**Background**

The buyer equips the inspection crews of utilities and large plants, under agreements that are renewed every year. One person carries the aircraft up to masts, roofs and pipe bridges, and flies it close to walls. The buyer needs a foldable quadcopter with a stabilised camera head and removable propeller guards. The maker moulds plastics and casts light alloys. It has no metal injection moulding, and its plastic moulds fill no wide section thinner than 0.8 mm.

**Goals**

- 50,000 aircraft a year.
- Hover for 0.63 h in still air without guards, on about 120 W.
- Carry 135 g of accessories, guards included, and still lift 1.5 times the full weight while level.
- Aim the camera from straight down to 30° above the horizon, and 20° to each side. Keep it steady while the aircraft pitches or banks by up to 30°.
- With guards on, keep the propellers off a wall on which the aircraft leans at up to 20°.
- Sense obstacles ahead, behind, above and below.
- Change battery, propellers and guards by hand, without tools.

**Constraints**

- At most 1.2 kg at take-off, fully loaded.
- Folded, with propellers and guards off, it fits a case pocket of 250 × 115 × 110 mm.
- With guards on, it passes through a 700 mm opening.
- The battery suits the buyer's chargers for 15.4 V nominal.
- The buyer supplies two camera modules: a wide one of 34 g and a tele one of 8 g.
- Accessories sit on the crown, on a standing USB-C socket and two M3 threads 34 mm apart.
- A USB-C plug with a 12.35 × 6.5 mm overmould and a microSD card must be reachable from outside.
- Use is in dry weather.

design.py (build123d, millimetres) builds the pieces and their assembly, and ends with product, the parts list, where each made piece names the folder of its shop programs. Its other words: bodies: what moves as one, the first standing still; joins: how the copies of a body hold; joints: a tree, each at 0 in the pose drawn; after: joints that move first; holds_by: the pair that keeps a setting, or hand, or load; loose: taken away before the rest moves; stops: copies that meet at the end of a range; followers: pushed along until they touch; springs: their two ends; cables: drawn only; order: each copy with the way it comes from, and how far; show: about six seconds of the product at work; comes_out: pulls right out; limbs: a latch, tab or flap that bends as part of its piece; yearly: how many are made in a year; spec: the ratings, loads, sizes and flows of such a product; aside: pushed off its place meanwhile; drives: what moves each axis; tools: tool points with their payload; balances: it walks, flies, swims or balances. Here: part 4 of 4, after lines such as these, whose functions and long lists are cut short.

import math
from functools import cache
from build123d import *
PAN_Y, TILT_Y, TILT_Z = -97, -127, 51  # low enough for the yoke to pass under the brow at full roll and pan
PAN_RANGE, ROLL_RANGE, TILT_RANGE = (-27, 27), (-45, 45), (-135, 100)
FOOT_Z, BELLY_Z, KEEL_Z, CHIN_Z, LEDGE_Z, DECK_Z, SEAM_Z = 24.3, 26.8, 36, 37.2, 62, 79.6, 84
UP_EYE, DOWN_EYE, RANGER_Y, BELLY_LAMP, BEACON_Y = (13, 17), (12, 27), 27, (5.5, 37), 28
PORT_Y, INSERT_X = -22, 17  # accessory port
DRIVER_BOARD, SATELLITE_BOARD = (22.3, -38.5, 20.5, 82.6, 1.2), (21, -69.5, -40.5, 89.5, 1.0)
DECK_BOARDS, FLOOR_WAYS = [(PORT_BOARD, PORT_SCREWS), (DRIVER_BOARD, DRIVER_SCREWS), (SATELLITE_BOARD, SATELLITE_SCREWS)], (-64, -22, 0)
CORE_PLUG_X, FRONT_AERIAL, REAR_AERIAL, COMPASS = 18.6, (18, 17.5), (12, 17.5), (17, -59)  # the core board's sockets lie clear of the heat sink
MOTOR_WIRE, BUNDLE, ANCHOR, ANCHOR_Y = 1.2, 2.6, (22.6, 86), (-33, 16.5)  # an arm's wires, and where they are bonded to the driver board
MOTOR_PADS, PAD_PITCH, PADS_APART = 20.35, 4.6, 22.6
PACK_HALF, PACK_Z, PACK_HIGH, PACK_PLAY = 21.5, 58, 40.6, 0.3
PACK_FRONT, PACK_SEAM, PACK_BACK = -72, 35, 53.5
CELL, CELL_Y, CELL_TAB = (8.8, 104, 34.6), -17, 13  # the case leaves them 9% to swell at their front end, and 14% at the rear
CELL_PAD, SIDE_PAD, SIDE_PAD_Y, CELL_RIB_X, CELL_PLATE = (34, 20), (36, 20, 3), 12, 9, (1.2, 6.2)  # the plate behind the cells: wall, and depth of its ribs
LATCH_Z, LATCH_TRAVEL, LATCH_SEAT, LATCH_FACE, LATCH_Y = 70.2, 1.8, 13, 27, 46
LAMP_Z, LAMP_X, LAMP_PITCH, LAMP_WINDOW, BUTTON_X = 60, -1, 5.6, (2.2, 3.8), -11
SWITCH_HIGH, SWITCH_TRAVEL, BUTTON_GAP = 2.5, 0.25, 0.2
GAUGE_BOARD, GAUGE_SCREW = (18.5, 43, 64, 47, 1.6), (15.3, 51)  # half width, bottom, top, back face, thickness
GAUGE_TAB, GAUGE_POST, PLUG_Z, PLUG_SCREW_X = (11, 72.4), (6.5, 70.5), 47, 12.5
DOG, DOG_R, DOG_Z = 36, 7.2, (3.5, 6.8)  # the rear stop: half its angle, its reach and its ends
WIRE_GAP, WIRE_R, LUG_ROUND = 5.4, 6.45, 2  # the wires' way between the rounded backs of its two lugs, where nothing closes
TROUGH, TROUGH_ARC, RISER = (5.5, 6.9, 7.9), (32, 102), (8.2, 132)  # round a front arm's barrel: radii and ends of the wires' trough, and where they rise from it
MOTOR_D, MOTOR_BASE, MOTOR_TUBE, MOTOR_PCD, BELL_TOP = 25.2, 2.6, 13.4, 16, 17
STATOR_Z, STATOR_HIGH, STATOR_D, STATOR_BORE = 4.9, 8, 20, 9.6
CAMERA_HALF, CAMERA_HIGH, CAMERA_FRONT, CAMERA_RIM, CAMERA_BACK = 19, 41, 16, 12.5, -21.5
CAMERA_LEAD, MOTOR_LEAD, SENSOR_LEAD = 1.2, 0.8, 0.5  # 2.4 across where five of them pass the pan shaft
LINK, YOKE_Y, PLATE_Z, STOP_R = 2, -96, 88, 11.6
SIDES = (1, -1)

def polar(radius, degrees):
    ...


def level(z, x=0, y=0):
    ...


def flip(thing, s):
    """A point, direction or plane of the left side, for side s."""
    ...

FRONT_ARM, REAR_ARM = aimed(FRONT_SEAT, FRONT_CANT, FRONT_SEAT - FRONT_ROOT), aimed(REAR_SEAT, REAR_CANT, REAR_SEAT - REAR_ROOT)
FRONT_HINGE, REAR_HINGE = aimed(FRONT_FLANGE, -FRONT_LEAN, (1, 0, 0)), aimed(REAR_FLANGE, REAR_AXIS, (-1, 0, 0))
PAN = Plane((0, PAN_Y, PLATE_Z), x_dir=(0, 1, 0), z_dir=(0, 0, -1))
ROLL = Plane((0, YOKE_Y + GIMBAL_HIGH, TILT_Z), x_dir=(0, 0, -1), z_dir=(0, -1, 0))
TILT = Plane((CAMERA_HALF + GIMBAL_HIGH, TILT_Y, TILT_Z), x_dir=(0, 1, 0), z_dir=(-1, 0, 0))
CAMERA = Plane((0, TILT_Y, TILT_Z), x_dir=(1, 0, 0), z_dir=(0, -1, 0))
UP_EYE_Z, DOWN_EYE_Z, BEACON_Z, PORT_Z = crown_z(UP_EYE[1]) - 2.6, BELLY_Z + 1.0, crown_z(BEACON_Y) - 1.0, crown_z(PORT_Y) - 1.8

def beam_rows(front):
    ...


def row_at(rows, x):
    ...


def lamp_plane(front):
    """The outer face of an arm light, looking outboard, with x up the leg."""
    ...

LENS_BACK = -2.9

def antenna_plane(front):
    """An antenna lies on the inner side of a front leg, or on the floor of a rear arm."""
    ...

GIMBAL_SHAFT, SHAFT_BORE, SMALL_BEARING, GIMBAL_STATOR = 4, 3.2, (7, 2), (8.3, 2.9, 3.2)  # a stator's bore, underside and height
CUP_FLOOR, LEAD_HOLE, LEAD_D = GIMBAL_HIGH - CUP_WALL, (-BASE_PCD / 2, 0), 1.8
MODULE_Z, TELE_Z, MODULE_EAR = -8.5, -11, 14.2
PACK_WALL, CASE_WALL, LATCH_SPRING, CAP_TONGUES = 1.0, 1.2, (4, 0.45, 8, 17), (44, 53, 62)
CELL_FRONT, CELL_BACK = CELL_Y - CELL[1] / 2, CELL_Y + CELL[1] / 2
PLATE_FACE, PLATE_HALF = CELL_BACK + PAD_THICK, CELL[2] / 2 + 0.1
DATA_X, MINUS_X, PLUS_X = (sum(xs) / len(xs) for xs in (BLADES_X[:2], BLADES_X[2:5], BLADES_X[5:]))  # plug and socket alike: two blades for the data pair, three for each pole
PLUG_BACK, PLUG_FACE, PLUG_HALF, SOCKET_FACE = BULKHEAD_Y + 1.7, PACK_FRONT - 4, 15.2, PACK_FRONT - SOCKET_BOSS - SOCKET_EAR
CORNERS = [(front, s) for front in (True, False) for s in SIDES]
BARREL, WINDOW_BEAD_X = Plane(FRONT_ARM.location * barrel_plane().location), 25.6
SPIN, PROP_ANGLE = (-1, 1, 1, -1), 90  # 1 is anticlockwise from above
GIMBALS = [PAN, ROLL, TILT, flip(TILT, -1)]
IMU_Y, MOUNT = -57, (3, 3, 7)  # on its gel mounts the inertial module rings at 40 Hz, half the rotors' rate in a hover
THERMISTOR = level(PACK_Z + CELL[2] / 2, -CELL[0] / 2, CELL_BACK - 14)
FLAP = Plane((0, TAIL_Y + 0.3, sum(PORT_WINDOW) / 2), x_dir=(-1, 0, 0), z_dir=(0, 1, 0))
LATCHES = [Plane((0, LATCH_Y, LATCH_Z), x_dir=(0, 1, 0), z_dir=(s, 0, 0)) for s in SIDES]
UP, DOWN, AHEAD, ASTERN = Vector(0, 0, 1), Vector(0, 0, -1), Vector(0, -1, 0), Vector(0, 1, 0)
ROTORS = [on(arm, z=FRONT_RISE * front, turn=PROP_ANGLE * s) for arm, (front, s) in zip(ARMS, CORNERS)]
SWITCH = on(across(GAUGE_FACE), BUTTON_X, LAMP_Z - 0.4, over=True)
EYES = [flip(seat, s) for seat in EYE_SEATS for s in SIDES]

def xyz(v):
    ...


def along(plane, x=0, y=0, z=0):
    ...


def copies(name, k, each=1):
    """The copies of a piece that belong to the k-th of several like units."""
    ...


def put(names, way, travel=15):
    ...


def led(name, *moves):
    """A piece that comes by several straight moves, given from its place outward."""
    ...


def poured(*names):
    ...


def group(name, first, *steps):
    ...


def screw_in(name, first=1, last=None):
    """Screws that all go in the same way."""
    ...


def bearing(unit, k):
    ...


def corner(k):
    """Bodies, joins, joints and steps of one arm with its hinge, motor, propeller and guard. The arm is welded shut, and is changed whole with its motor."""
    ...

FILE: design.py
def gimbal_motor(k, link):
    """Joins and steps that put the k-th gimbal motor on the link that it turns. The idler has no shim: its base is pushed in to enter the fork, and its bearing is bonded once it is screwed home."""
    out, driven = -GIMBALS[k - 1].z_dir, k < 4
    base, cup, stator_, ring_ = (f"Gimbal {n}-{k - 1}" if k > 1 else f"Pan {n}-1" for n in ("base", "cup", "stator", "magnet ring"))
    shaft, shim, magnet, sensor = (f"{n}-{k}" for n in ("Gimbal shaft", "Gimbal shim", "Sensor magnet", "Angle sensor"))
    inner, outer = (copies(f"Gimbal bearing {r} ring", k, 2)[:1 + driven] for r in ("inner", "outer"))
    return {"by": [stator_, ring_], "fixed": [base, *outer, *[stator_, sensor] * driven, *(copies("Base screw, thread lock", k - 1, 3) if k > 1 else [])],
            "moving": [cup, shaft, *inner, *copies("Cup screw, thread lock", k, 3), *[ring_, shim, magnet] * driven],
            "joins": [[shaft, cup, "press"], *([r, base, "press"] for r in outer), *([r, shaft, "glue"] for r in inner),
                      *[[magnet, shaft, "glue"], [stator_, base, "glue"], [ring_, cup, "glue"], [sensor, link, "glue"]] * driven],
            "groups": [group(f"gimbal cup {k}", cup, put(shaft, out), *[put(ring_, out)] * driven),
                       group(f"gimbal base {k}", base, put(bearing("Gimbal", 2 * k - 1), -out), *[put(bearing("Gimbal", 2 * k), out), put(stator_, -out)] * driven)],
            "steps": [put(f"@gimbal cup {k}", out), screw_in("Cup screw, thread lock", 3 * k - 2, 3 * k), *[put(shim, out)] * driven, put(f"@gimbal base {k}", out), *[put(magnet, out)] * driven]}


def made(folder, material, finish):
    return {"folder": folder, "material": material, "finish": finish}


def bought(name, finish, material, grams, **more):
    return {"bought": name, "finish": finish, "material": material, "grams": grams, **more}


def bought_countersunk(length):
    return bought(f"countersunk screw ISO 7046 M1.6x{length}", "blackened steel", "steel", 0.06, threads=[{"male": True, "d": 1.6, "pitch": 0.35, "from": [0, 0, -1], "to": [0, 0, -length]}])


HOOK_BEND, LATCH_OPEN, BLADE_SWING, GUARD_DROP, PACK_OUT = 9, 193, (-96, 123), 250, 135
GREY, BLACK = "#2c2e31 plastic", "#141414 plastic"
ROTOR_MOTOR = "frameless brushless outrunner motor 2008, 12 slots, 14 poles, 800 rpm/V, 15.4 V 10 A peak"
FRONT_MOTOR = "frameless brushless outrunner motor 2010, 12 slots, 14 poles, 800 rpm/V, 15.4 V 10 A peak"
GIMBAL_MOTOR = "frameless brushless gimbal motor 1403, 12 slots, 14 poles, 10 ohm, 15.4 V 1.5 A peak"
PAN_WINDINGS = "frameless brushless gimbal motor 2303, 12 slots, 14 poles, 10 ohm, 15.4 V 1.5 A peak"
FOUR = [corner(k) for k in (1, 2, 3, 4)]
PAN_MOTOR, ROLL_MOTOR, TILT_MOTOR, IDLER = (gimbal_motor(k, link) for k, link in enumerate(("Damper plate-1", "Pan arm-1", "Yoke-1", "Yoke-1"), 1))


def every(key):
    return [item for c in FOUR for item in c[key]]


def way(body, *points, plane=Plane.XY, side=1):
    return [(body, flip(plane.from_local_coords(p), side)) for p in points]


def cable(d, *legs, finish="black rubber"):
    """A cable through the points of its legs; a flat one has its thickness as d."""
    marks = [mark for leg in legs for mark in leg]
    chords = [(b[1] - a[1]).normalized() for a, b in zip(marks, marks[1:])]
    return {"d": d, "finish": finish, "through": [[body, xyz(p), xyz((a + b).normalized())] for (body, p), a, b in zip(marks, chords[:1] + chords, chords + chords[-1:])]}


def laid(leg, radius, angle, twist=0):
    """One wire of a round bundle that follows a leg, and twists by so much from point to point."""
    points, side, wire = [p for _, p in leg], Vector(1, 1, 1), []
    for k, (body, p) in enumerate(leg):
        ahead = (points[min(k + 1, len(leg) - 1)] - points[max(k - 1, 0)]).normalized()
        side = (side - ahead * side.dot(ahead)).normalized()
        x, y = polar(radius, angle + k * twist)
        wire.append((body, p + side * x + ahead.cross(side) * y))
    return wire


def abreast(leg, normals, aside, out):
    """One wire of a flat band that follows a leg, and faces a normal at each of its points."""
    points = [p for _, p in leg]
    ahead = lambda k: points[min(k + 1, len(leg) - 1)] - points[max(k - 1, 0)]
    return [(body, p + normal * out + ahead(k).cross(normal).normalized() * aside) for k, ((body, p), normal) in enumerate(zip(leg, normals))]


def hairpin(a, b, reach):
    """A service loop between two points."""
    a, b, reach = Vector(a), Vector(b), Vector(reach)
    return [tuple(p) for p in (a, a + reach * 0.8, (a + b) / 2 + reach, b + reach * 0.8, b)]


def hinge_band(front, name):
    """The middle of the flat band in which an arm's wires pass its hinge, and its normals. At the front it lies in the trough round the barrel.
    At the rear it makes a loop in the elbow's ring, which rolls out as the arm folds (23 long, of which the fold takes 19), and runs behind the stop's lugs to the bead in the flank."""
    outward = lambda plane, angle: plane.from_local_coords(polar(1, angle)) - plane.origin
    if front:
        marks = [(math.hypot(11, 2.2), 11, 13.8), (6.9, 21, 13.3), *((sum(TROUGH[:2]) / 2, a, z) for a, z in ((35, 13.2), (50, 12.8), (70, 12.2), (95, 12.1))), (7, 116, 11.4)]
        return way(name, *((*polar(r, -a), z) for r, a, z in marks), plane=BARREL), [outward(BARREL, -a) for a in (90, 70, *(m[1] for m in marks[2:]))]
    ring_ = [(215, 15.5), (251, 15.7), (273, 14.7), (282, 12.2), (273, 9.7), (251, 8.7), (224, 8.7), (201, 7.9), (185, 6), (180, DOG_Z[0]), (180, 0)]
    points = [(-10.5, 0, 15.2), (-7.6, -1.2, 14.8), *((*polar(WIRE_R, a), z) for a, z in ring_)]
    band = way(name, *points[:5], plane=REAR_HINGE) + way("frame", *points[5:], plane=REAR_HINGE)
    band += way("frame", (WINDOW_BEAD_X + 1, 41.8, 48.1), (WINDOW_BEAD_X - 1, 41.8, 48.1), (23.4, 39.2, 48.4), (23.3, 38.2, 52), (23.3, 38.1, 57), (23.9, 35, 60.6), (24, 30, 62))
    return band, [*(outward(REAR_HINGE, a) for a in (270, 250, *(a for a, _ in ring_))), ASTERN, ASTERN, *(Vector(-1, twist, 0).normalized() for twist in (0, 0.7, 0.7, 0, 0))]


def arm_cables(front, s):
    """Three motor wires, the light's pair and the antenna's lead: along the arm, past its hinge, and through the bead at the driver board's edge.
    A front arm's wires rise behind its barrel into the brow, where a free arch of 55 follows their swing of 14."""
    rows, name, lamp, aerial = beam_rows(front), f"{'front' if front else 'rear'} {'left' if s > 0 else 'right'} arm", lamp_plane(front), antenna_plane(front)
    inside, body = (lambda *p: way(name, *p, plane=FRONT_ARM if front else REAR_ARM)), (lambda *p: way("frame", *p))
    (x, z), y, end = ANCHOR, ANCHOR_Y[not front], -1 if front else 1
    motor = inside((-MOTOR_PCD / 2 - 0.2, 0, STATOR_Z - 1.6), (-MOTOR_PCD / 2 - 0.2, 0, -0.8), (-10, 0, -4.6), (-14, 0, -5.8))
    stations = [(-24, 0), (-40, 0), (-75, 0), *([(-100, 1.9), (rows[2][0] + 7, 2)] if front else [(rows[2][0] + 7, 0)])]  # past the keels
    channel = inside(*((at, aside, row_at(rows, at)[3] - 0.5) for at, aside in stations))
    band, normals = hinge_band(front, name)
    if front:
        climb = way(name, *((*polar(RISER[0], -RISER[1]), high) for high in (8.4, 4.6)), plane=BARREL)
        climb += body((28, -68.5, 84.5), (26.6, -71, 90.5), (26.6, -65, 94.6), (26.6, -55, 93.5), (25.8, -47.5, 89.5), (23.6, -41, 86.6))
        descent = body((24, -28.5, 84), (24, -26, 76), (23.8, -25, 45), (23.6, -25, 35.4), (22.6, -23, 32.4), (22, -16, 31.6), (22, 8, 31.8), (20.6, 14, 32), (*FRONT_AERIAL, 32.2))
    else:
        climb = body((24.2, 25.5, 68), (24.2, 24.5, 78), (23.8, 22.8, 84))
        descent = body((24, 12.6, 83), (24.2, 12.5, 74), (24, 3, 55), (23.9, 2, 36), (22.4, 4.5, 33.3), (19.5, 10, 32.6), (15, 14.5, 32.2), (*REAR_AERIAL, 32.2))
    climb += body((x, y + end * 2.4, z), (x, y - end * 1.6, z))
    plug = body((20.5, y - end * 4, 87.6), (13, y - end * 3.5, 87.4), (10.5, DRIVER_BOARD[1 + (not front)] - end * 3.7, 85.6))
    pads = [(sum(DRIVER_BOARD[1:3]) + end * PADS_APART) / 2 + end * (1 - k) * PAD_PITCH for k in range(3)]
    to_pad = lambda k: body(*[(MOTOR_PADS + 0.8, pads[0] + end * 2.6, z + 0.7 * k)] * bool(k), (MOTOR_PADS, pads[k] + end * 2.2, z - 0.3), (MOTOR_PADS, pads[k], sum(DRIVER_BOARD[3:]) + 0.2))
    at_lamp = tuple(lamp.from_local_coords((3, 0, LENS_BACK - 1.1)))
    from_antenna = inside(tuple(aerial.from_local_coords((-10, 0, 0.8))), (-2, 2.4, -12), (-9, 2.4, -8)) if front else inside(tuple(aerial.from_local_coords((-10, 0, 0.9))))
    strand = lambda radius, angle, aside, out=0: laid(motor + channel, radius, angle) + abreast(band, normals, aside, out) + laid(climb, radius, angle)
    thin = lambda angle, side: strand(1, angle, side * 2) if front else strand(1, angle, side * MOTOR_WIRE / 2, 0.67)
    wires = [*((MOTOR_WIRE, strand((BUNDLE - MOTOR_WIRE) / 2, 120 * k, (k - 1) * MOTOR_WIRE) + to_pad(k)) for k in range(3)),
             (0.6, inside(at_lamp, (at_lamp[0] - 1.5, -1, at_lamp[2] + 3), (-6, -2, -7.5)) + thin(60, 1)[len(motor):] + plug),
             (0.6, from_antenna + thin(180, -1)[len(motor if front else motor + channel):] + descent)]
    return [cable(d, [(on_body, flip(p, s)) for on_body, p in wire]) for d, wire in wires]


def from_core(y, s=1):
    """From a socket under the core board, round its edge and up through the floor."""
    x = 23.3 if y < -40 else 24
    return way("frame", (CORE_PLUG_X, y, 32.9), (21.9, y, 32.6), (x, y, 34.8), (x, y, 45), (x, y, 70), side=s)


def gimbal_cables():
    """Leads that twist in the hollow shafts: twenty micro-coax wires to the cameras, three 32 AWG cores to each motor, and a lead to each angle sensor.
    They come as one harness, which is threaded from the core board's end once the gimbal hangs in the frame, its housing still open and empty: the cameras' slim plug passes the bores lengthwise,
    and has a loop in the housing by which it reaches the cameras outside; the other ends are soldered."""
    rise = way("frame", (23.3, -65, 70), (23.3, -68, 82), (23.4, -77, 88.5), (19, -87, 92.4), (8, -93.5, 93.6))
    low = lambda body, *points, side=1: way(body, *points, plane=level(TILT_Z), side=side)
    pan = way("frame", (1.6, -96.4, 93), (0, PAN_Y, 90.4), (0, PAN_Y, 86)) + way("pan arm", (0, PAN_Y, 80), (0, PAN_Y, 77.2), (1.6, PAN_Y + 1, 74.6), (6, -92.5, 72.8), (8.8, -88.5, 70))
    pan += low("pan arm", (8.4, -85, 13), (5.6, -83.9, 9))
    roll = low("pan arm", (1.4, -82.8, 3.4), (0.1, -83.6, 0.6), (0, -86, 0), (0, -90, 0)) + low("yoke", (0, YOKE_Y + 1, 0), (0, YOKE_Y - 2, 0))
    fork_ = lambda s: low("yoke", (1.9, -100, 0.4), (6, -99.8, 2), (14, -99.2, 5.3), (21, -102.4, 5.6), (27.8, -108.5, 5.9), (30.8, -114, 4.6), side=s)
    into_base = lambda body, motor: way(body, (LEAD_HOLE[0] + 0.3, 1.2, -3.6), (LEAD_HOLE[0], 0, -1.8), (LEAD_HOLE[0] + 0.2, 0, GIMBAL_STATOR[2] - 0.5), plane=motor)
    camera = low("yoke", (-31, -121, 1), (-30.8, -125.8, 0.1), (-28, TILT_Y, 0)) + low("camera", (-24, TILT_Y, 0), (-17, TILT_Y, 0))
    camera += way("camera", (-14.6, 1.5, -2), (-13.8, 5, -8), (-10, 6, -14), (0, 6, -17), (9, 6, -15), (9, 4, -11), (6, 3, MODULE_Z), plane=CAMERA)
    leads = [(CAMERA_LEAD, (0.5, 0), pan + roll + fork_(-1), camera),
             (MOTOR_LEAD, (1.15, 180), [], way("frame", (4.5, -101, 93)) + into_base("frame", PAN)), (SENSOR_LEAD, (1.25, 37), [], way("frame", (3, -95.5, 89.4))),
             (MOTOR_LEAD, (0.6, 132), pan, low("pan arm", (2.4, -83.6, 7.6)) + into_base("pan arm", ROLL)), (SENSOR_LEAD, (0.96, 81), pan, low("pan arm", (4, -84.6, 4), (2.6, -86.3, 1.4))),
             (MOTOR_LEAD, (0.6, -132), pan + roll + fork_(1), low("yoke", (30.6, -127, 4.6)) + into_base("yoke", TILT)),
             (SENSOR_LEAD, (0.96, -81), pan + roll + fork_(1), low("yoke", (30.2, -121, 2.6), (29.8, -124, 1.8), (28.7, -125, 1.6)))]
    flat = lambda k: from_core(FLOOR_WAYS[0] - 3.6 + sum(lead[0] for lead in leads[:k]) + leads[k][0] / 2)[:-1]  # side by side through the floor
    return [cable(d, flat(k), laid(rise + shared, *place), end) for k, (d, place, shared, end) in enumerate(leads)]


def body_cables():
    """What is fast to the top or the bottom cover has a service loop, so that it is plugged in with its cover 30 away."""
    left, right = (lambda *p: way("frame", *p)), (lambda *p: way("frame", *p, side=-1))
    nose, tail, crown_plug, belly_plug = (10, -65.5, 87.9), (-3, 32.3, 85.2), (6, 32.3, 85.2), (0, 17.5, 33)
    # the battery's two leads are twisted together, across the body from the compass, where they leave 0.7 uT for each ampere
    supply = right((4, -76, 58), (14, -75.8, 67), (21, -74.6, 73), (22.4, -72, 79.5), (22, -63, 82.4), (18, -54, 82.2), (12.9, -46.5, 82), (6.5, -41.5, 81.3))
    return [
        *(cable(2.2, left((x, -77.6, PLUG_Z + 4)), laid(supply, 1.1, 300 + 90 * s, 45), left((s * 3, -35.7, 81.5)), finish=colour) for s, x, colour in zip(SIDES, (PLUS_X, MINUS_X), ("red rubber", "black rubber"))),
        cable(0.6, left((DATA_X, -77.6, PLUG_Z + 4), (DATA_X + 0.6, -76, 53.6), (-3, -73.4, 54.6), (3, -73.4, 56.5), (9, -74.5, 62), (16, -73.6, 71), (21, -72, 77.5), (20.6, -68, 82.5), (20.6, -62, 84), (13, -49, 86.4), (4, -40, 86.6), (0, -30.2, 85.6))),
        cable(0.4, from_core(FLOOR_WAYS[1]), left((24.6, -21, 82), (24.8, -17, 87), (18, -8, 88), (6, 8, 87), (0, 16.8, 85.6))),
        cable(0.3, from_core(FLOOR_WAYS[0] - 1, -1), right((24.6, -64, 76), (26.4, -62, 82), (23.6, -58, 86.6), (16.5, -55, 87.9))),
        cable(0.3, from_core(FLOOR_WAYS[2] - 1), left((24.2, 0, 82), (22.8, 3, 87.2), (19, 10, 88), (17, 21.5, 87.5), (8, 23.5, 86), (0, 26.2, 85.2))),
        cable(0.6, left((10, IMU_Y, 84.5), (13.5, IMU_Y + 0.5, 85.2), (16.5, -55, 87.8))),
        cable(0.3, left((0, BEACON_Y, BEACON_Z - 2), *hairpin((-1, 26, 90), (3, 28, 88), (0, -20, 1)), crown_plug)),
        cable(0.3, left((0, PORT_Y, PORT_Z - 6.5), (0, PORT_Y - 2, 89.4), *hairpin((-1, PORT_Y - 5, 89), (5, PORT_Y - 2, 89), (0, -10, 1)), (5, 10, 89), (5, 26, 87.5), crown_plug)),
        cable(0.3, left((0, RANGER_Y, BELLY_Z + 4.2), *hairpin((-1.5, 29, 32.2), (1.5, 26, 34), (0, 17, 0.5)), belly_plug)),
        cable(0.6, right((15, -50, 30), (19.8, -45, 30.4), (20.2, -32, 31.6), (20, -22, 33))),
        *(lead for side in (left, right) for lead in (
            cable(0.3, side((26.1, -133.1, 90.3), (24.8, -130.6, 92.2), (24, -126.5, 93.4), (22, -119, 94.2), (15, -108, 95), (9, -84, 94.5), (8, -74, 91), (8.4, -70.5, 88)), left(nose)),
            cable(0.3, side((23.9, 43.7, 86.8), (21.8, 39.5, 86.6), (20.8, 34, 86.6), (18, 30.6, 86.4), (12, 31, 86.2)), left(tail)),
            cable(0.3, side((*UP_EYE, UP_EYE_Z - 5), *hairpin((13.5, 14, 88.4), (9, 16, 88.6), (0, -15, 1)), (8, 26, 86.6)), left(crown_plug)),
            cable(0.3, side((*DOWN_EYE, DOWN_EYE_Z + 5), *hairpin((12.5, 29.5, 33.8), (8.5, 27, 34), (0, 14, 0)), (4, 20.5, 33.2)), left(belly_plug)),
            cable(0.4, side((*BELLY_LAMP, BELLY_Z + 3.7), *hairpin((6.5, 38.5, 31.6), (3.5, 36, 33), (0, 10, 1.5)), (3, 22, 32.8)), left(belly_plug)))),
        cable(0.3, way("camera", (0, 10.5, TELE_Z), (0, 8, -13), (0, 4, -11.5), (0, 2, MODULE_Z), plane=CAMERA)),
    ]

def battery_cables():
    """Tabs from cell to cell, leads round the cell plate to the board, and flat straps under the cells to the socket.
    Each has a service loop behind the plate: the heavy ones are soldered before the board is screwed into the cap, and the others plugged in with the cap 25 off."""
    pack, cells, face = (lambda *p: way("battery", *p)), [(k - 1.5) * CELL[0] for k in range(4)], GAUGE_BOARD[3]
    low, high, tab, behind, taps = PACK_Z - CELL_TAB, PACK_Z + CELL_TAB, CELL_BACK + 1.1, PLATE_FACE + CELL_PLATE[1] + 1.3, (14.4, face - 1.6, LAMP_Z - 0.6)
    strap = lambda x, blade, *lead: pack(*lead, (x, 39, 41.6), (x, CELL_BACK + 1, 40.3), (x, CELL_BACK - 4, 40.1), (x, 0, 40.1), (x, -60, 40.35), (blade, CELL_FRONT + 1.5, 40.38), (blade, CELL_FRONT - 0.6, 40.5),
                                         (blade, CELL_FRONT - 1.4, PLUG_Z - 4), (blade, PACK_FRONT + CASE_WALL, PLUG_Z - 2.5))
    tap_ways = (((-6.5, tab, high), *hairpin((-6.6, 39, 68), (-2, 39, 68), (0, 0, -9)), (3, 43, 69), (10, behind, 64)),
                ((0, tab, low), *hairpin((-2, 39, 47), (3, 39, 47), (0, 0, 9)), (7, behind - 0.4, 52)),
                ((11, tab, high), *hairpin((11, 38.8, 68), (16.5, 38.8, 64), (0, 0, -15)), (15, 42.5, 63.5)))
    return [
        *(cable(0.4, pack((a, CELL_BACK, z), ((a + b) / 2, tab, z), (b, CELL_BACK, z)), finish="nickel") for a, b, z in zip(cells, cells[1:], (high, low, high))),
        *(cable(0.5, pack(*lead, taps)) for lead in tap_ways),
        cable(2, pack((cells[0], CELL_BACK, low), (-12.6, 39, 45.6), *hairpin((-11.4, 41, 49), (-17.3, 41.4, 49), (0, 0, 15)), (-16.6, 44, 46), (-16.1, face, 45.7)), finish="red rubber"),
        cable(2, pack((cells[3], CELL_BACK, low), (12.8, 41, 45.4), (9, behind, 46.5), *hairpin((5, 41.6, 50), (-4, 41.6, 50), (0, 0, 14)), (-7.5, behind, 46.5), (-10.1, face, 45.7))),
        cable(0.4, strap(12.5, PLUS_X, (16.1, face, 45.7), *hairpin((17, 43.4, 47), (18, 40, 46), (0, 0, 16))), finish="copper"),
        cable(0.4, strap(1, MINUS_X, (10.1, face, 45.7), (5, behind, 43.5), *hairpin((0.5, 43.4, 45), (0.5, 40, 44), (0, 0, 15))), finish="copper"),
        cable(0.2, strap(-12, DATA_X, (-14.6, face - 1.6, LAMP_Z - 0.6), *hairpin((-14.6, 43, 61), (-14.6, 38.6, 58), (0, 0, 7))), finish="copper"),
        cable(0.4, way("battery", (0, 6, 0.3), (0.5, 14.5, 0.4), plane=THERMISTOR), pack(*hairpin((0, 39.6, 73), (6.5, 39.6, 72), (0, 0, -13)), (6.9, face - 1.6, GAUGE_TAB[1] - 4))),
    ]


AIRCRAFT = [
    put("Battery plug-1", ASTERN, PACK_OUT), screw_in("Plug screw"), *every("arm"),
    group("nose", "Nose plate-1", *(put(f"Vision camera-{k}", EYES[k - 1].z_dir) for k in (1, 2))), put("@nose", AHEAD), screw_in("Plate screw", 1, 2),
    group("data port", "Port board-1", put(["Data socket-1", "Card socket-1"], UP)), put("@data port", UP), screw_in("Board screw", 1, 2),
    group("tail", "Tail plate-1", *(put(f"Vision camera-{k}", EYES[k - 1].z_dir) for k in (3, 4))), put("@tail", ASTERN, 20), screw_in("Plate screw", 3, 4), put("Port flap-1", ASTERN),
    group("damped plate", "Damper plate-1", put(copies("Damper", 1, 4), UP)), put("@damped plate", UP), put(copies("Damper washer", 1, 4), UP), screw_in("Damper screw"),
    *(g for m in (TILT_MOTOR, IDLER, ROLL_MOTOR, PAN_MOTOR) for g in m["groups"]),
    group("camera", "Camera housing-1", *TILT_MOTOR["steps"], *IDLER["steps"], put(copies("Camera pad", 1, 3), AHEAD, 30)),
    group("yoke", "Yoke-1", *ROLL_MOTOR["steps"], put("@camera", AHEAD, 40), screw_in("Base screw, thread lock", 4, 6), screw_in("Base screw, thread lock", 7, 9), put("Angle sensor-3", -TILT.z_dir)),
    group("gimbal", "Pan arm-1", *PAN_MOTOR["steps"], put("@yoke", AHEAD, 20), screw_in("Base screw, thread lock", 1, 3), put("Angle sensor-2", ASTERN)),
    led("@gimbal", DOWN * 4, AHEAD * 70), screw_in("Pan screw, thread lock"), put("Angle sensor-1", UP),
    # the harness is threaded through the three shafts into the open housing, and plugged into the cameras before they go in
    group("lenses", "Wide camera-1", put("Tele camera-1", UP)), put("@lenses", AHEAD, 30), screw_in("Camera screw"), put("Camera bezel-1", AHEAD), put("Camera glass-1", AHEAD),
    put(copies("Sensor mount", 1, 4), UP), put("Inertial module-1", UP), put("Driver board-1", UP), screw_in("Board screw", 3, 6), poured(*copies("Strain relief", 1, 4)),
    group("satellite receiver", "Satellite board-1", put("Patch antenna-1", UP)), put("@satellite receiver", UP), screw_in("Board screw", 7, 10),
    group("core", "Core board-1", put("Processor-1", DOWN)),
    group("computer", "Heat sink-1", put(["Thermal pad-1", "Radio pad-1"], UP), put("@core", UP), screw_in("Sink screw, thread lock"), put("Blower-1", DOWN), screw_in("Blower screw")), put("@computer", DOWN), screw_in("Core screw"),
    group("belly", "Bottom cover-1", put(["Rangefinder-1", "Belly lamp-1", "Belly lamp-2", "Foam strip-1"], UP), put(copies("Vision camera", 4, 2), DOWN)), put("@belly", DOWN), screw_in("Cover screw", 1, 4),
    group("crown", "Top cover-1", put([*copies("Insert", 1, 2), *copies("Vision camera", 3, 2), "Beacon lens-1"], UP), put(["Beacon lamp-1", "Accessory socket-1"], DOWN), put("Accessory cap-1", UP)),
    put("@crown", UP, 25), screw_in("Cover screw", 5, 8), *(screw_in("Side screw", k, k) for k in (1, 3, 2, 4)),
]

product = {
    "name": "Folding inspection quadcopter",
    "yearly": 50000,
    "pieces": {
        "Frame": made("frame", "PA6-GF30", GREY),
        "Top cover": made("top_cover", "PC-ABS", GREY),
        "Bottom cover": made("bottom_cover", "PC-ABS", GREY),
        "Nose plate": made("nose_plate", "PC-ABS", BLACK),
        "Tail plate": made("tail_plate", "PC-ABS", BLACK),
        "Port flap": made("port_flap", "TPE", BLACK),
        "Accessory cap": made("accessory_cap", "TPE", GREY),
        "Beacon lens": made("beacon_lens", "PC", "clear"),
        "Heat sink": made("heat_sink", "aluminium A380", "aluminium"),
        "Foam strip": made("foam_strip", "foam", "black foam"),
        **{f"{kind} board": made(f"{kind.lower()}_board", "FR4", "green plastic") for kind in ("Driver", "Port", "Satellite", "Core", "Gauge", "Light")},
        **{f"{end} {side} {piece}": made(f"{end.lower()}_{piece}_{side}", material, finish) for end in ("Front", "Rear") for side in ("left", "right")
           for piece, material, finish in (("arm", "PA6-GF30", GREY), ("guard", "PA6-GF30", BLACK))},
        "Front leg": made("front_leg", "PA6-GF30", GREY),
        "Rear foot": made("rear_foot", "PA6-GF30", GREY),
        "Front lens": made("light_lens", "PC", "#ff2814 plastic"),
        "Rear lens": made("light_lens", "PC", "clear"),
        "Front left pivot": made("front_pivot_left", "alloy steel 42CrMo4", "blackened steel"),
        "Front right pivot": made("front_pivot_right", "alloy steel 42CrMo4", "blackened steel"),
        "Rear pivot": made("rear_pivot", "alloy steel 42CrMo4", "blackened steel"),
        "Hinge sleeve": made("hinge_sleeve", "zinc", "zinc"),
        "Rear sleeve": made("rear_sleeve", "zinc", "zinc"),
        "Hinge cam": made("hinge_cam", "alloy steel 42CrMo4", "blackened steel"),
        "Hinge pin": made("hinge_pin", "stainless steel 420", "stainless steel"),
        "Hinge spring": made("hinge_spring", "spring steel", "steel"),
        "Front motor base": made("front_motor_base", "aluminium 6061-T6", "black anodised aluminium"),
        "Rear motor base": made("motor_base", "aluminium 6061-T6", "black anodised aluminium"),
        "Motor bell": made("motor_bell", "aluminium 6061-T6", "black anodised aluminium"),
        "Front motor shaft": made("front_motor_shaft", "stainless steel 420", "stainless steel"),
        "Rear motor shaft": made("motor_shaft", "stainless steel 420", "stainless steel"),
        "Anticlockwise catch": made("catch_ccw", "PA6-GF30", BLACK),
        "Clockwise catch": made("catch_cw", "PA6-GF30", BLACK),
        "Propeller spring": made("propeller_spring", "stainless steel 304", "stainless steel"),
        "Anticlockwise hub": made("hub_ccw", "PA6-GF30", BLACK),
        "Clockwise hub": made("hub_cw", "PA6-GF30", BLACK),
        "Hub cap": made("hub_cap", "PA6-GF30", BLACK),
        "Anticlockwise blade": made("blade_ccw", "PA6-GF30", GREY),
        "Clockwise blade": made("blade_cw", "PA6-GF30", GREY),
        "Left guard latch": made("guard_latch_left", "PA6", BLACK),
        "Right guard latch": made("guard_latch_right", "PA6", BLACK),
        "Damper plate": made("damper_plate", "aluminium 5052-H32", "aluminium"),
        "Damper": made("damper", "silicone", "black rubber"),
        "Gimbal base": made("gimbal_base", "aluminium 6061-T6", "black anodised aluminium"),
        "Gimbal cup": made("gimbal_cup", "aluminium 6061-T6", "black anodised aluminium"),
        "Pan base": made("pan_base", "aluminium 6061-T6", "black anodised aluminium"),
        "Pan cup": made("pan_cup", "aluminium 6061-T6", "black anodised aluminium"),
        "Gimbal shaft": made("gimbal_shaft", "stainless steel 303", "stainless steel"),
        "Pan arm": made("pan_arm", "aluminium A380", "black paint"),
        "Yoke": made("yoke", "aluminium A380", "black paint"),
        "Camera housing": made("camera_housing", "aluminium A380", "black paint"),
        "Camera bezel": made("camera_bezel", "PC-ABS", BLACK),
        "Battery case": made("battery_case", "PC-ABS V0", GREY),
        "Battery cap": made("battery_cap", "PC-ABS V0", GREY),
        "Battery latch": made("battery_latch", "PC-ABS", GREY),
        "Latch spring": made("latch_spring", "stainless steel 304", "stainless steel"),
        "Power button": made("power_button", "PC-ABS", GREY),
        "Light pipe": made("light_pipe", "PC", "clear"),
        "Cell pad": made("cell_pad", "foam", "black foam"),
        "Side pad": made("side_pad", "foam", "black foam"),
        "Cell plate": made("cell_plate", "PA6-GF30 V0", BLACK),
        "Front motor stator": bought(FRONT_MOTOR, "copper", "electrical steel and copper", 15.5),
        "Front motor magnet ring": bought(FRONT_MOTOR, "blackened steel", "steel and NdFeB", 12.7),
        "Rear motor stator": bought(ROTOR_MOTOR, "copper", "electrical steel and copper", 13),
        "Rear motor magnet ring": bought(ROTOR_MOTOR, "blackened steel", "steel and NdFeB", 10.5),
        "Gimbal stator": bought(GIMBAL_MOTOR, "copper", "electrical steel and copper", 2.5),
        "Gimbal magnet ring": bought(GIMBAL_MOTOR, "steel", "steel and NdFeB", 1.4),
        "Pan stator": bought(PAN_WINDINGS, "copper", "electrical steel and copper", 9),
        "Pan magnet ring": bought(PAN_WINDINGS, "steel", "steel and NdFeB", 3.5),
        "Motor bearing inner ring": bought("ball bearing MR83ZZ 3 x 8 x 3", "steel", "bearing steel", 0.2),
        "Motor bearing outer ring": bought("ball bearing MR83ZZ 3 x 8 x 3", "steel", "bearing steel", 0.45),
        "Gimbal bearing inner ring": bought("ball bearing MR74 4 x 7 x 2", "steel", "bearing steel", 0.08),
        "Gimbal bearing outer ring": bought("ball bearing MR74 4 x 7 x 2", "steel", "bearing steel", 0.16),
        "Preload washer": bought("wave washer for bearings 3.1 x 4.9, 0.5 high free and 0.3 fitted", "steel", "spring steel", 0.01),
        "Gimbal shim": bought("shim 4 x 5 x 0.4", "steel", "stainless steel", 0.02),
        "Sensor magnet": bought("ring magnet 5.2 x 4 x 1, magnetised across", "nickel", "NdFeB", 0.06),
        "Angle sensor": bought("magnetic angle sensor module 8 mm, 3.3 V 0.04 W", "green plastic", "FR4", 0.15),
        "Wide camera": bought("camera module 4/3 inch 20 MP with 24 mm lens, shutter, gyro and its own converter, 9 to 18 V 2 W", BLACK, "glass and plastic", 34),
        "Tele camera": bought("camera module 1/2 inch 12 MP with 162 mm lens and its own converter, 9 to 18 V 0.6 W", BLACK, "glass and plastic", 8),
        "Camera glass": bought("coated cover glass 31.2 x 35.2 x 0.7", "black glass", "glass", 1.9),
        "Vision camera": bought("fisheye camera module 10.6 mm, 3.3 V 0.15 W", "black glass", "glass and plastic", 1.2),
        "Rangefinder": bought("infrared time-of-flight module, 3.3 V 0.1 W", BLACK, "plastic", 0.6),
        "Belly lamp": bought("white LED lamp with lens, 3.3 V 0.5 W", "white plastic", "PC", 0.2),
        "Beacon lamp": bought("white LED strobe module, 3.3 V 0.3 W", "white plastic", "aluminium", 0.2),
        "Inertial module": bought("inertial module with barometer in a zinc case 20 x 20 x 3.5, SPI, 3.3 V 0.1 W", "zinc", "zinc", 8),
        "Sensor mount": bought("self-adhesive silicone gel mount 3 x 3, 0.13 N/mm", "grey rubber", "silicone", 0.02),
        "Patch antenna": bought("ceramic GNSS patch antenna 25 x 25 x 4", "#b9a58a plastic", "ceramic", 10),
        "Antenna": bought("printed dipole antenna 2.4 and 5.8 GHz with its lead", "green plastic", "FR4", 0.07),
        "Blower": bought("blower fan 30 x 30 x 3, 5 V 0.5 W", BLACK, "plastic", 3.5),
        "Processor": bought("image processor with stacked memory, BGA 15 x 15, 0.9 V 3.5 W", BLACK, "epoxy and silicon", 0.6),
        "Thermal pad": bought("thermal gap pad 15 x 15 x 0.7, 6 W/mK", "grey rubber", "silicone", 0.5),
        "Radio pad": bought("thermal gap pad 7 x 7 x 1, 6 W/mK", "grey rubber", "silicone", 0.15),
        "Camera pad": bought("thermal gap pad 11 x 2.4 x 1, squeezed to 0.7, 6 W/mK", "grey rubber", "silicone", 0.08),
        **{name: bought("bead of neutral-cure silicone adhesive", "black rubber", "silicone", 0.03) for name in ("Trough bead", "Window bead")},
        "Strain relief": bought("bead of neutral-cure silicone adhesive", "white rubber", "silicone", 0.05),
        "Accessory socket": bought("USB-C socket, standing, with flange", "stainless steel", "stainless steel", 0.9),
        "Data socket": bought("USB-C socket, lying, 16 contacts", "stainless steel", "stainless steel", 0.8),
        "Card socket": bought("microSD socket, push-push, 14 x 15 x 1.9", "stainless steel", "stainless steel", 0.6),
        "Battery plug": bought("blade connector, 8 ways, 30 A, plug", BLACK, "PA6 and brass", 2.5,
                               threads=[{"male": False, "d": 1.6, "pitch": 0.35, "from": [s * PLUG_SCREW_X, PLUG_BACK, 0], "to": [s * PLUG_SCREW_X, PLUG_FACE, 0]} for s in SIDES]),
        "Battery socket": bought("blade connector, 8 ways, 30 A, socket for panel mounting", BLACK, "PA6 and brass", 2.5),
        "Cell": bought("lithium polymer pouch cell 3.85 V 5000 mAh, 104 x 34.6 x 8.8", "aluminium", "lithium polymer", 74),
        "Cell thermistor": bought("film NTC thermistor 10k with lead and plug", "#c8821e plastic", "polyimide", 0.05),
        **{name: bought("tactile switch 4.2 x 3.2 x 2.5, 12 V 50 mA", "steel", "steel and plastic", 0.03) for name in ("Power switch", "Switch plunger")},
        "Latch pin": bought("grooved pin ISO 8745 2 x 18", "stainless steel", "stainless steel", 0.44),
        "Insert": {"bought": "INSERT M3x4"},
        "Hinge shim": {"bought": "NYLON M3"},
        "Clip": {"bought": "DIN6799 2.3"},
        "Rivet": {"bought": "RIVET 2x4.3"},
        "Damper washer": {"bought": "ISO7089 M2"},
        "Cup screw, thread lock": bought_countersunk(3),
        "Base screw, thread lock": bought_countersunk(4),
        **{name: {"bought": size, "finish": "blackened steel"} for size, names in {
            "TAPPING 2x6": ["Hinge screw"], "TAPPING 1.7x4": ["Socket screw"], "TAPPING 1.7x5": ["Damper screw", "Board screw", "Side screw", "Plate screw", "Gauge screw"],
            "TAPPING 1.7x6": ["Core screw", "Cover screw"], "ISO7045 M2x4": ["Motor screw, thread lock", "Cross screw, thread lock"], "ISO7045 M1.6x4": ["Camera screw", "Plug screw"],
            "ISO7045 M1.6x3": ["Catch screw, thread lock", "Pan screw, thread lock", "Sink screw, thread lock", "Blower screw"]}.items() for name in names},
    },
    "bodies": {
        "frame": ["Frame-1", *PAN_MOTOR["fixed"]],
        **{name: held for c in FOUR for name, held in c["bodies"].items()},
        "pan arm": ["Pan arm-1", *PAN_MOTOR["moving"], *ROLL_MOTOR["fixed"]],
        "yoke": ["Yoke-1", *ROLL_MOTOR["moving"], *TILT_MOTOR["fixed"], *IDLER["fixed"]],
        "camera": ["Camera housing-1", "Camera bezel-1", "Camera glass-1", "Wide camera-1", "Tele camera-1", *copies("Camera pad", 1, 3), *copies("Camera screw", 1, 2), *TILT_MOTOR["moving"], *IDLER["moving"]],
        "battery": ["Battery case-1", "Battery cap-1", *copies("Cell", 1, 4), *copies("Cell pad", 1, 2), *copies("Side pad", 1, 2), "Cell plate-1", "Cell thermistor-1", "Foam strip-2", "Battery socket-1",
                    *copies("Socket screw", 1, 2), "Gauge board-1", *copies("Gauge screw", 1, 2), "Power switch-1", "Light pipe-1", *copies("Latch spring", 1, 2)],
        **{name.lower(): [f"{name}-1"] for name in ("Power button", "Switch plunger", "Port flap", "Accessory cap")},
        "left battery latch": ["Battery latch-1"],
        "right battery latch": ["Battery latch-2"],
    },
    "joins": [
        *every("joins"), *(j for m in (PAN_MOTOR, ROLL_MOTOR, TILT_MOTOR, IDLER) for j in m["joins"]),
        *([f"Vision camera-{k + 1}", ("Nose plate-1", "Tail plate-1", "Top cover-1", "Bottom cover-1")[k // 2], "glue"] for k in range(8)),
        *([piece, "Bottom cover-1", "glue"] for piece in ("Rangefinder-1", "Belly lamp-1", "Belly lamp-2", "Foam strip-1")),
        ["Beacon lens-1", "Top cover-1", "glue"], ["Beacon lamp-1", "Beacon lens-1", "glue"], ["Accessory socket-1", "Top cover-1", "glue"],
        *([insert, "Top cover-1", "press"] for insert in copies("Insert", 1, 2)),  # knurled, and melted in
        *([mount, other, "glue"] for mount in copies("Sensor mount", 1, 4) for other in ("Frame-1", "Inertial module-1")),
        *([socket_, "Port board-1", "solder"] for socket_ in ("Data socket-1", "Card socket-1")),
        ["Patch antenna-1", "Satellite board-1", "glue"], ["Processor-1", "Core board-1", "solder"], *([pad, "Heat sink-1", "glue"] for pad in ("Thermal pad-1", "Radio pad-1")),
        *([bead, "Driver board-1", "glue"] for bead in copies("Strain relief", 1, 4)),
        ["Tele camera-1", "Wide camera-1", "glue"], ["Camera bezel-1", "Camera housing-1", "glue"], ["Camera glass-1", "Camera bezel-1", "glue"],
        *([pad, "Camera housing-1", "glue"] for pad in copies("Camera pad", 1, 3)),
        ["Battery cap-1", "Battery case-1", "weld"], ["Cell pad-1", "Battery case-1", "glue"], ["Light pipe-1", "Battery cap-1", "glue"],
        ["Power switch-1", "Gauge board-1", "solder"], *([cell, pad, "glue"] for cell in copies("Cell", 1, 4) for pad in ("Cell pad-1", "Cell pad-2", "Foam strip-2")), *([f"Cell-{k}", f"Cell-{k + 1}", "glue"] for k in (1, 2, 3)),
        ["Side pad-1", "Cell-4", "glue"], ["Side pad-2", "Cell-1", "glue"], ["Cell plate-1", "Cell pad-2", "glue"], ["Cell thermistor-1", "Cell-2", "glue"],
    ],
    "joints": [
        *every("joints"),
        # the yoke clears brow, cheeks and chin at any roll and pan together
        {"name": "pan", "type": "hinge", "on": "frame", "moves": "pan arm", "at": xyz(PAN.origin), "axis": [0, 0, 1], "range": list(PAN_RANGE)},
        {"name": "roll", "type": "hinge", "on": "pan arm", "moves": "yoke", "at": xyz(ROLL.origin), "axis": [0, -1, 0], "range": list(ROLL_RANGE)},
        {"name": "tilt", "type": "hinge", "on": "yoke", "moves": "camera", "at": xyz(CAMERA.origin), "axis": [-1, 0, 0], "range": list(TILT_RANGE)},
        {"name": "battery", "type": "slide", "on": "frame", "moves": "battery", "at": [0, PACK_BACK, PACK_Z], "axis": [0, 1, 0], "range": [0, PACK_OUT], "comes_out": True,
         "after": {"left battery latch": LATCH_TRAVEL, "right battery latch": LATCH_TRAVEL}},
        *({"name": f"{side} battery latch", "type": "slide", "on": "battery", "moves": f"{side} battery latch", "at": along(p, z=LATCH_FACE), "axis": xyz(-p.z_dir), "range": [0, LATCH_TRAVEL]}
          for side, p in zip(("left", "right"), LATCHES)),
        *({"name": name, "type": "slide", "on": "battery", "moves": name, "at": along(SWITCH, z=z), "axis": xyz(AHEAD), "range": [0, gap + SWITCH_TRAVEL]}
          for name, z, gap in (("power button", 4.8, BUTTON_GAP), ("switch plunger", 1.6, 0))),
        {"name": "port flap", "type": "slide", "on": "frame", "moves": "port flap", "at": xyz(FLAP.origin), "axis": xyz(ASTERN), "range": [0, 30], "loose": True, "holds_by": ["Port flap-1", "Tail plate-1"]},  # it has no tether
        {"name": "accessory cap", "type": "slide", "on": "frame", "moves": "accessory cap", "at": xyz((0, PORT_Y, PORT_Z)), "axis": xyz(UP), "range": [0, 30], "loose": True,
         "holds_by": ["Accessory cap-1", "Accessory socket-1"]},
    ],
    "stops": every("stops"),
    "limbs": every("limbs"),
    "followers": [*every("followers"), {"joint": "switch plunger", "between": ["Switch plunger-1", "Power button-1"], "toward": -1}],
    "springs": [*every("springs"), *({"copy": f"Latch spring-{k + 1}", "from": ["battery", along(LATCHES[k], z=LATCH_SEAT)], "to": [f"{side} battery latch", along(LATCHES[k], z=LATCH_FACE - 1.5)]}
                                     for k, side in enumerate(("left", "right")))],
    "drives": [*every("drives"), {"joint": "pan", "by": PAN_MOTOR["by"], "rated": 0.015, "peak": 0.055, "speed": 100},
               *({"joint": axis, "by": motor["by"], "rated": 0.005, "peak": 0.02, "speed": 100} for axis, motor in (("roll", ROLL_MOTOR), ("tilt", TILT_MOTOR)))],
    "tools": [{"on": "Camera glass-1", "at": along(CAMERA, z=CAMERA_FRONT), "payload_kg": 0}, {"on": "Top cover-1", "at": [0, PORT_Y, round(PORT_Z, 1)], "payload_kg": 0.135}],  # the guards count toward it
    "balances": True,
    # Supply: the 4S pack gives 15.4 V, 8 A in a hover and 30 A at most, through a 40 A fuse and its own cut-off transistors, which the power button and the cell monitor switch;
    #   this also stops the drives. A second protector cuts off a charge by itself. Thermistors lie on the cells and on the board, and the pack's data pair is isolated.
    #   Ribbons, pairs and the gimbal's leads have several cores each, and are drawn as one cable
    #   15.4 V, 30 A, driver board: a gate driver, six transistors and two shunts for each rotor (10 A peak in the windings, no sensor, no brake), by three 22 AWG wires
    #   5 V, 0.1 A, driver board: the four arm lights, each behind 100 ohms on the board, by the 0.6 mm arm leads
    #   15.4 V, 5.9 A at most, core board, through a 6.3 A fuse and a ribbon of 13 contacts each way: a DRV8313 for each gimbal motor (0.4 A lasting, 1.5 A peak), by three contacts a phase and the 0.8 mm gimbal leads;
    #     the cameras (0.17 A, which drops 0.3 V) through a 0.5 A fuse and the 1.2 mm gimbal lead
    #   5 V, 2 A, core board: radio (four antenna leads), blower, accessory port (through a switch that limits it to 0.5 A);  0.9 V, 6 A, and 1.8 V: processor
    #   3.3 V, 2 A, core board, 1.5 A taken: angle sensors through a fuse by the 0.5 mm gimbal leads; nose cameras, compass and GNSS by the satellite board's ribbon;
    #     tail and upward cameras, beacon, card and USB by the port board's ribbon; downward cameras, rangefinder and lamps by the belly ribbon
    #   3.3 V, 2 A, core board, from a converter of its own, 0.1 A taken: flight controller, and the inertial module on an SPI bus of its own by the satellite board's ribbon
    "cables": [*(lead for front, s in CORNERS for lead in arm_cables(front, s)), *gimbal_cables(), *body_cables(), *battery_cables()],
    "order": [
        group("aircraft", "Frame-1", *AIRCRAFT),
        group("gauge", "Gauge board-1", put(["Power switch-1", "Switch plunger-1"], ASTERN)),
        group("battery cap", "Battery cap-1", put(["Light pipe-1", "Power button-1"], AHEAD, 20), put("@gauge", AHEAD, 20), screw_in("Gauge screw"), put(copies("Battery latch", 1, 2), AHEAD, 20), put(copies("Latch spring", 1, 2), AHEAD, 20)),
        group("cells", "Cell-1", *(put(f"Cell-{k}", (1, 0, 0)) for k in (2, 3, 4)), put(["Cell pad-1", "Foam strip-2"], AHEAD), put("Cell pad-2", ASTERN), put("Cell plate-1", ASTERN),
              put("Side pad-1", (1, 0, 0)), put("Side pad-2", (-1, 0, 0)), put("Cell thermistor-1", UP)),
        group("battery", "Battery case-1", put("Battery socket-1", AHEAD), screw_in("Socket screw"), put("@cells", ASTERN, 115), put("@battery cap", ASTERN)),
        # battery and aircraft slide together while the latches are held in
        {"put": ["@battery"]}, {**put("@aircraft", AHEAD, PACK_OUT), "aside": {f"Battery latch-{k + 1}": xyz(p.z_dir * -LATCH_TRAVEL) for k, p in enumerate(LATCHES)}},
        *every("fit"),
    ],
    "show": [
        {"light": True, "seconds": 0.5},
        *({"move": {**{f"{end} {side} rotor": SPIN[2 * i + j] * 1080 * (n + 1) for i, end in enumerate(("front", "rear")) for j, side in enumerate(("left", "right"))}, **pose}, "seconds": 1.2, "steady": True}
          for n, pose in enumerate(({"tilt": -90}, {"tilt": -20, "pan": 25}, {"tilt": -5, "pan": -25}, {"tilt": -5, "pan": 0, "roll": 25}, {"tilt": 30, "roll": 0}))),
    ],
    "spec": {"grams": 1016, "volts": 15.4, "watts": 122, "run_hours": 0.63,  # 926 g, and an estimate of 90 g for the guards; power and time are those of a hover without them
             "loads": [{"on": f"Motor bell-{k + 1}", "newtons": 6, "way": xyz(rotor.z_dir), "at": along(rotor, z=BELL_TOP)} for k, rotor in enumerate(ROTORS)]},  # full thrust
}
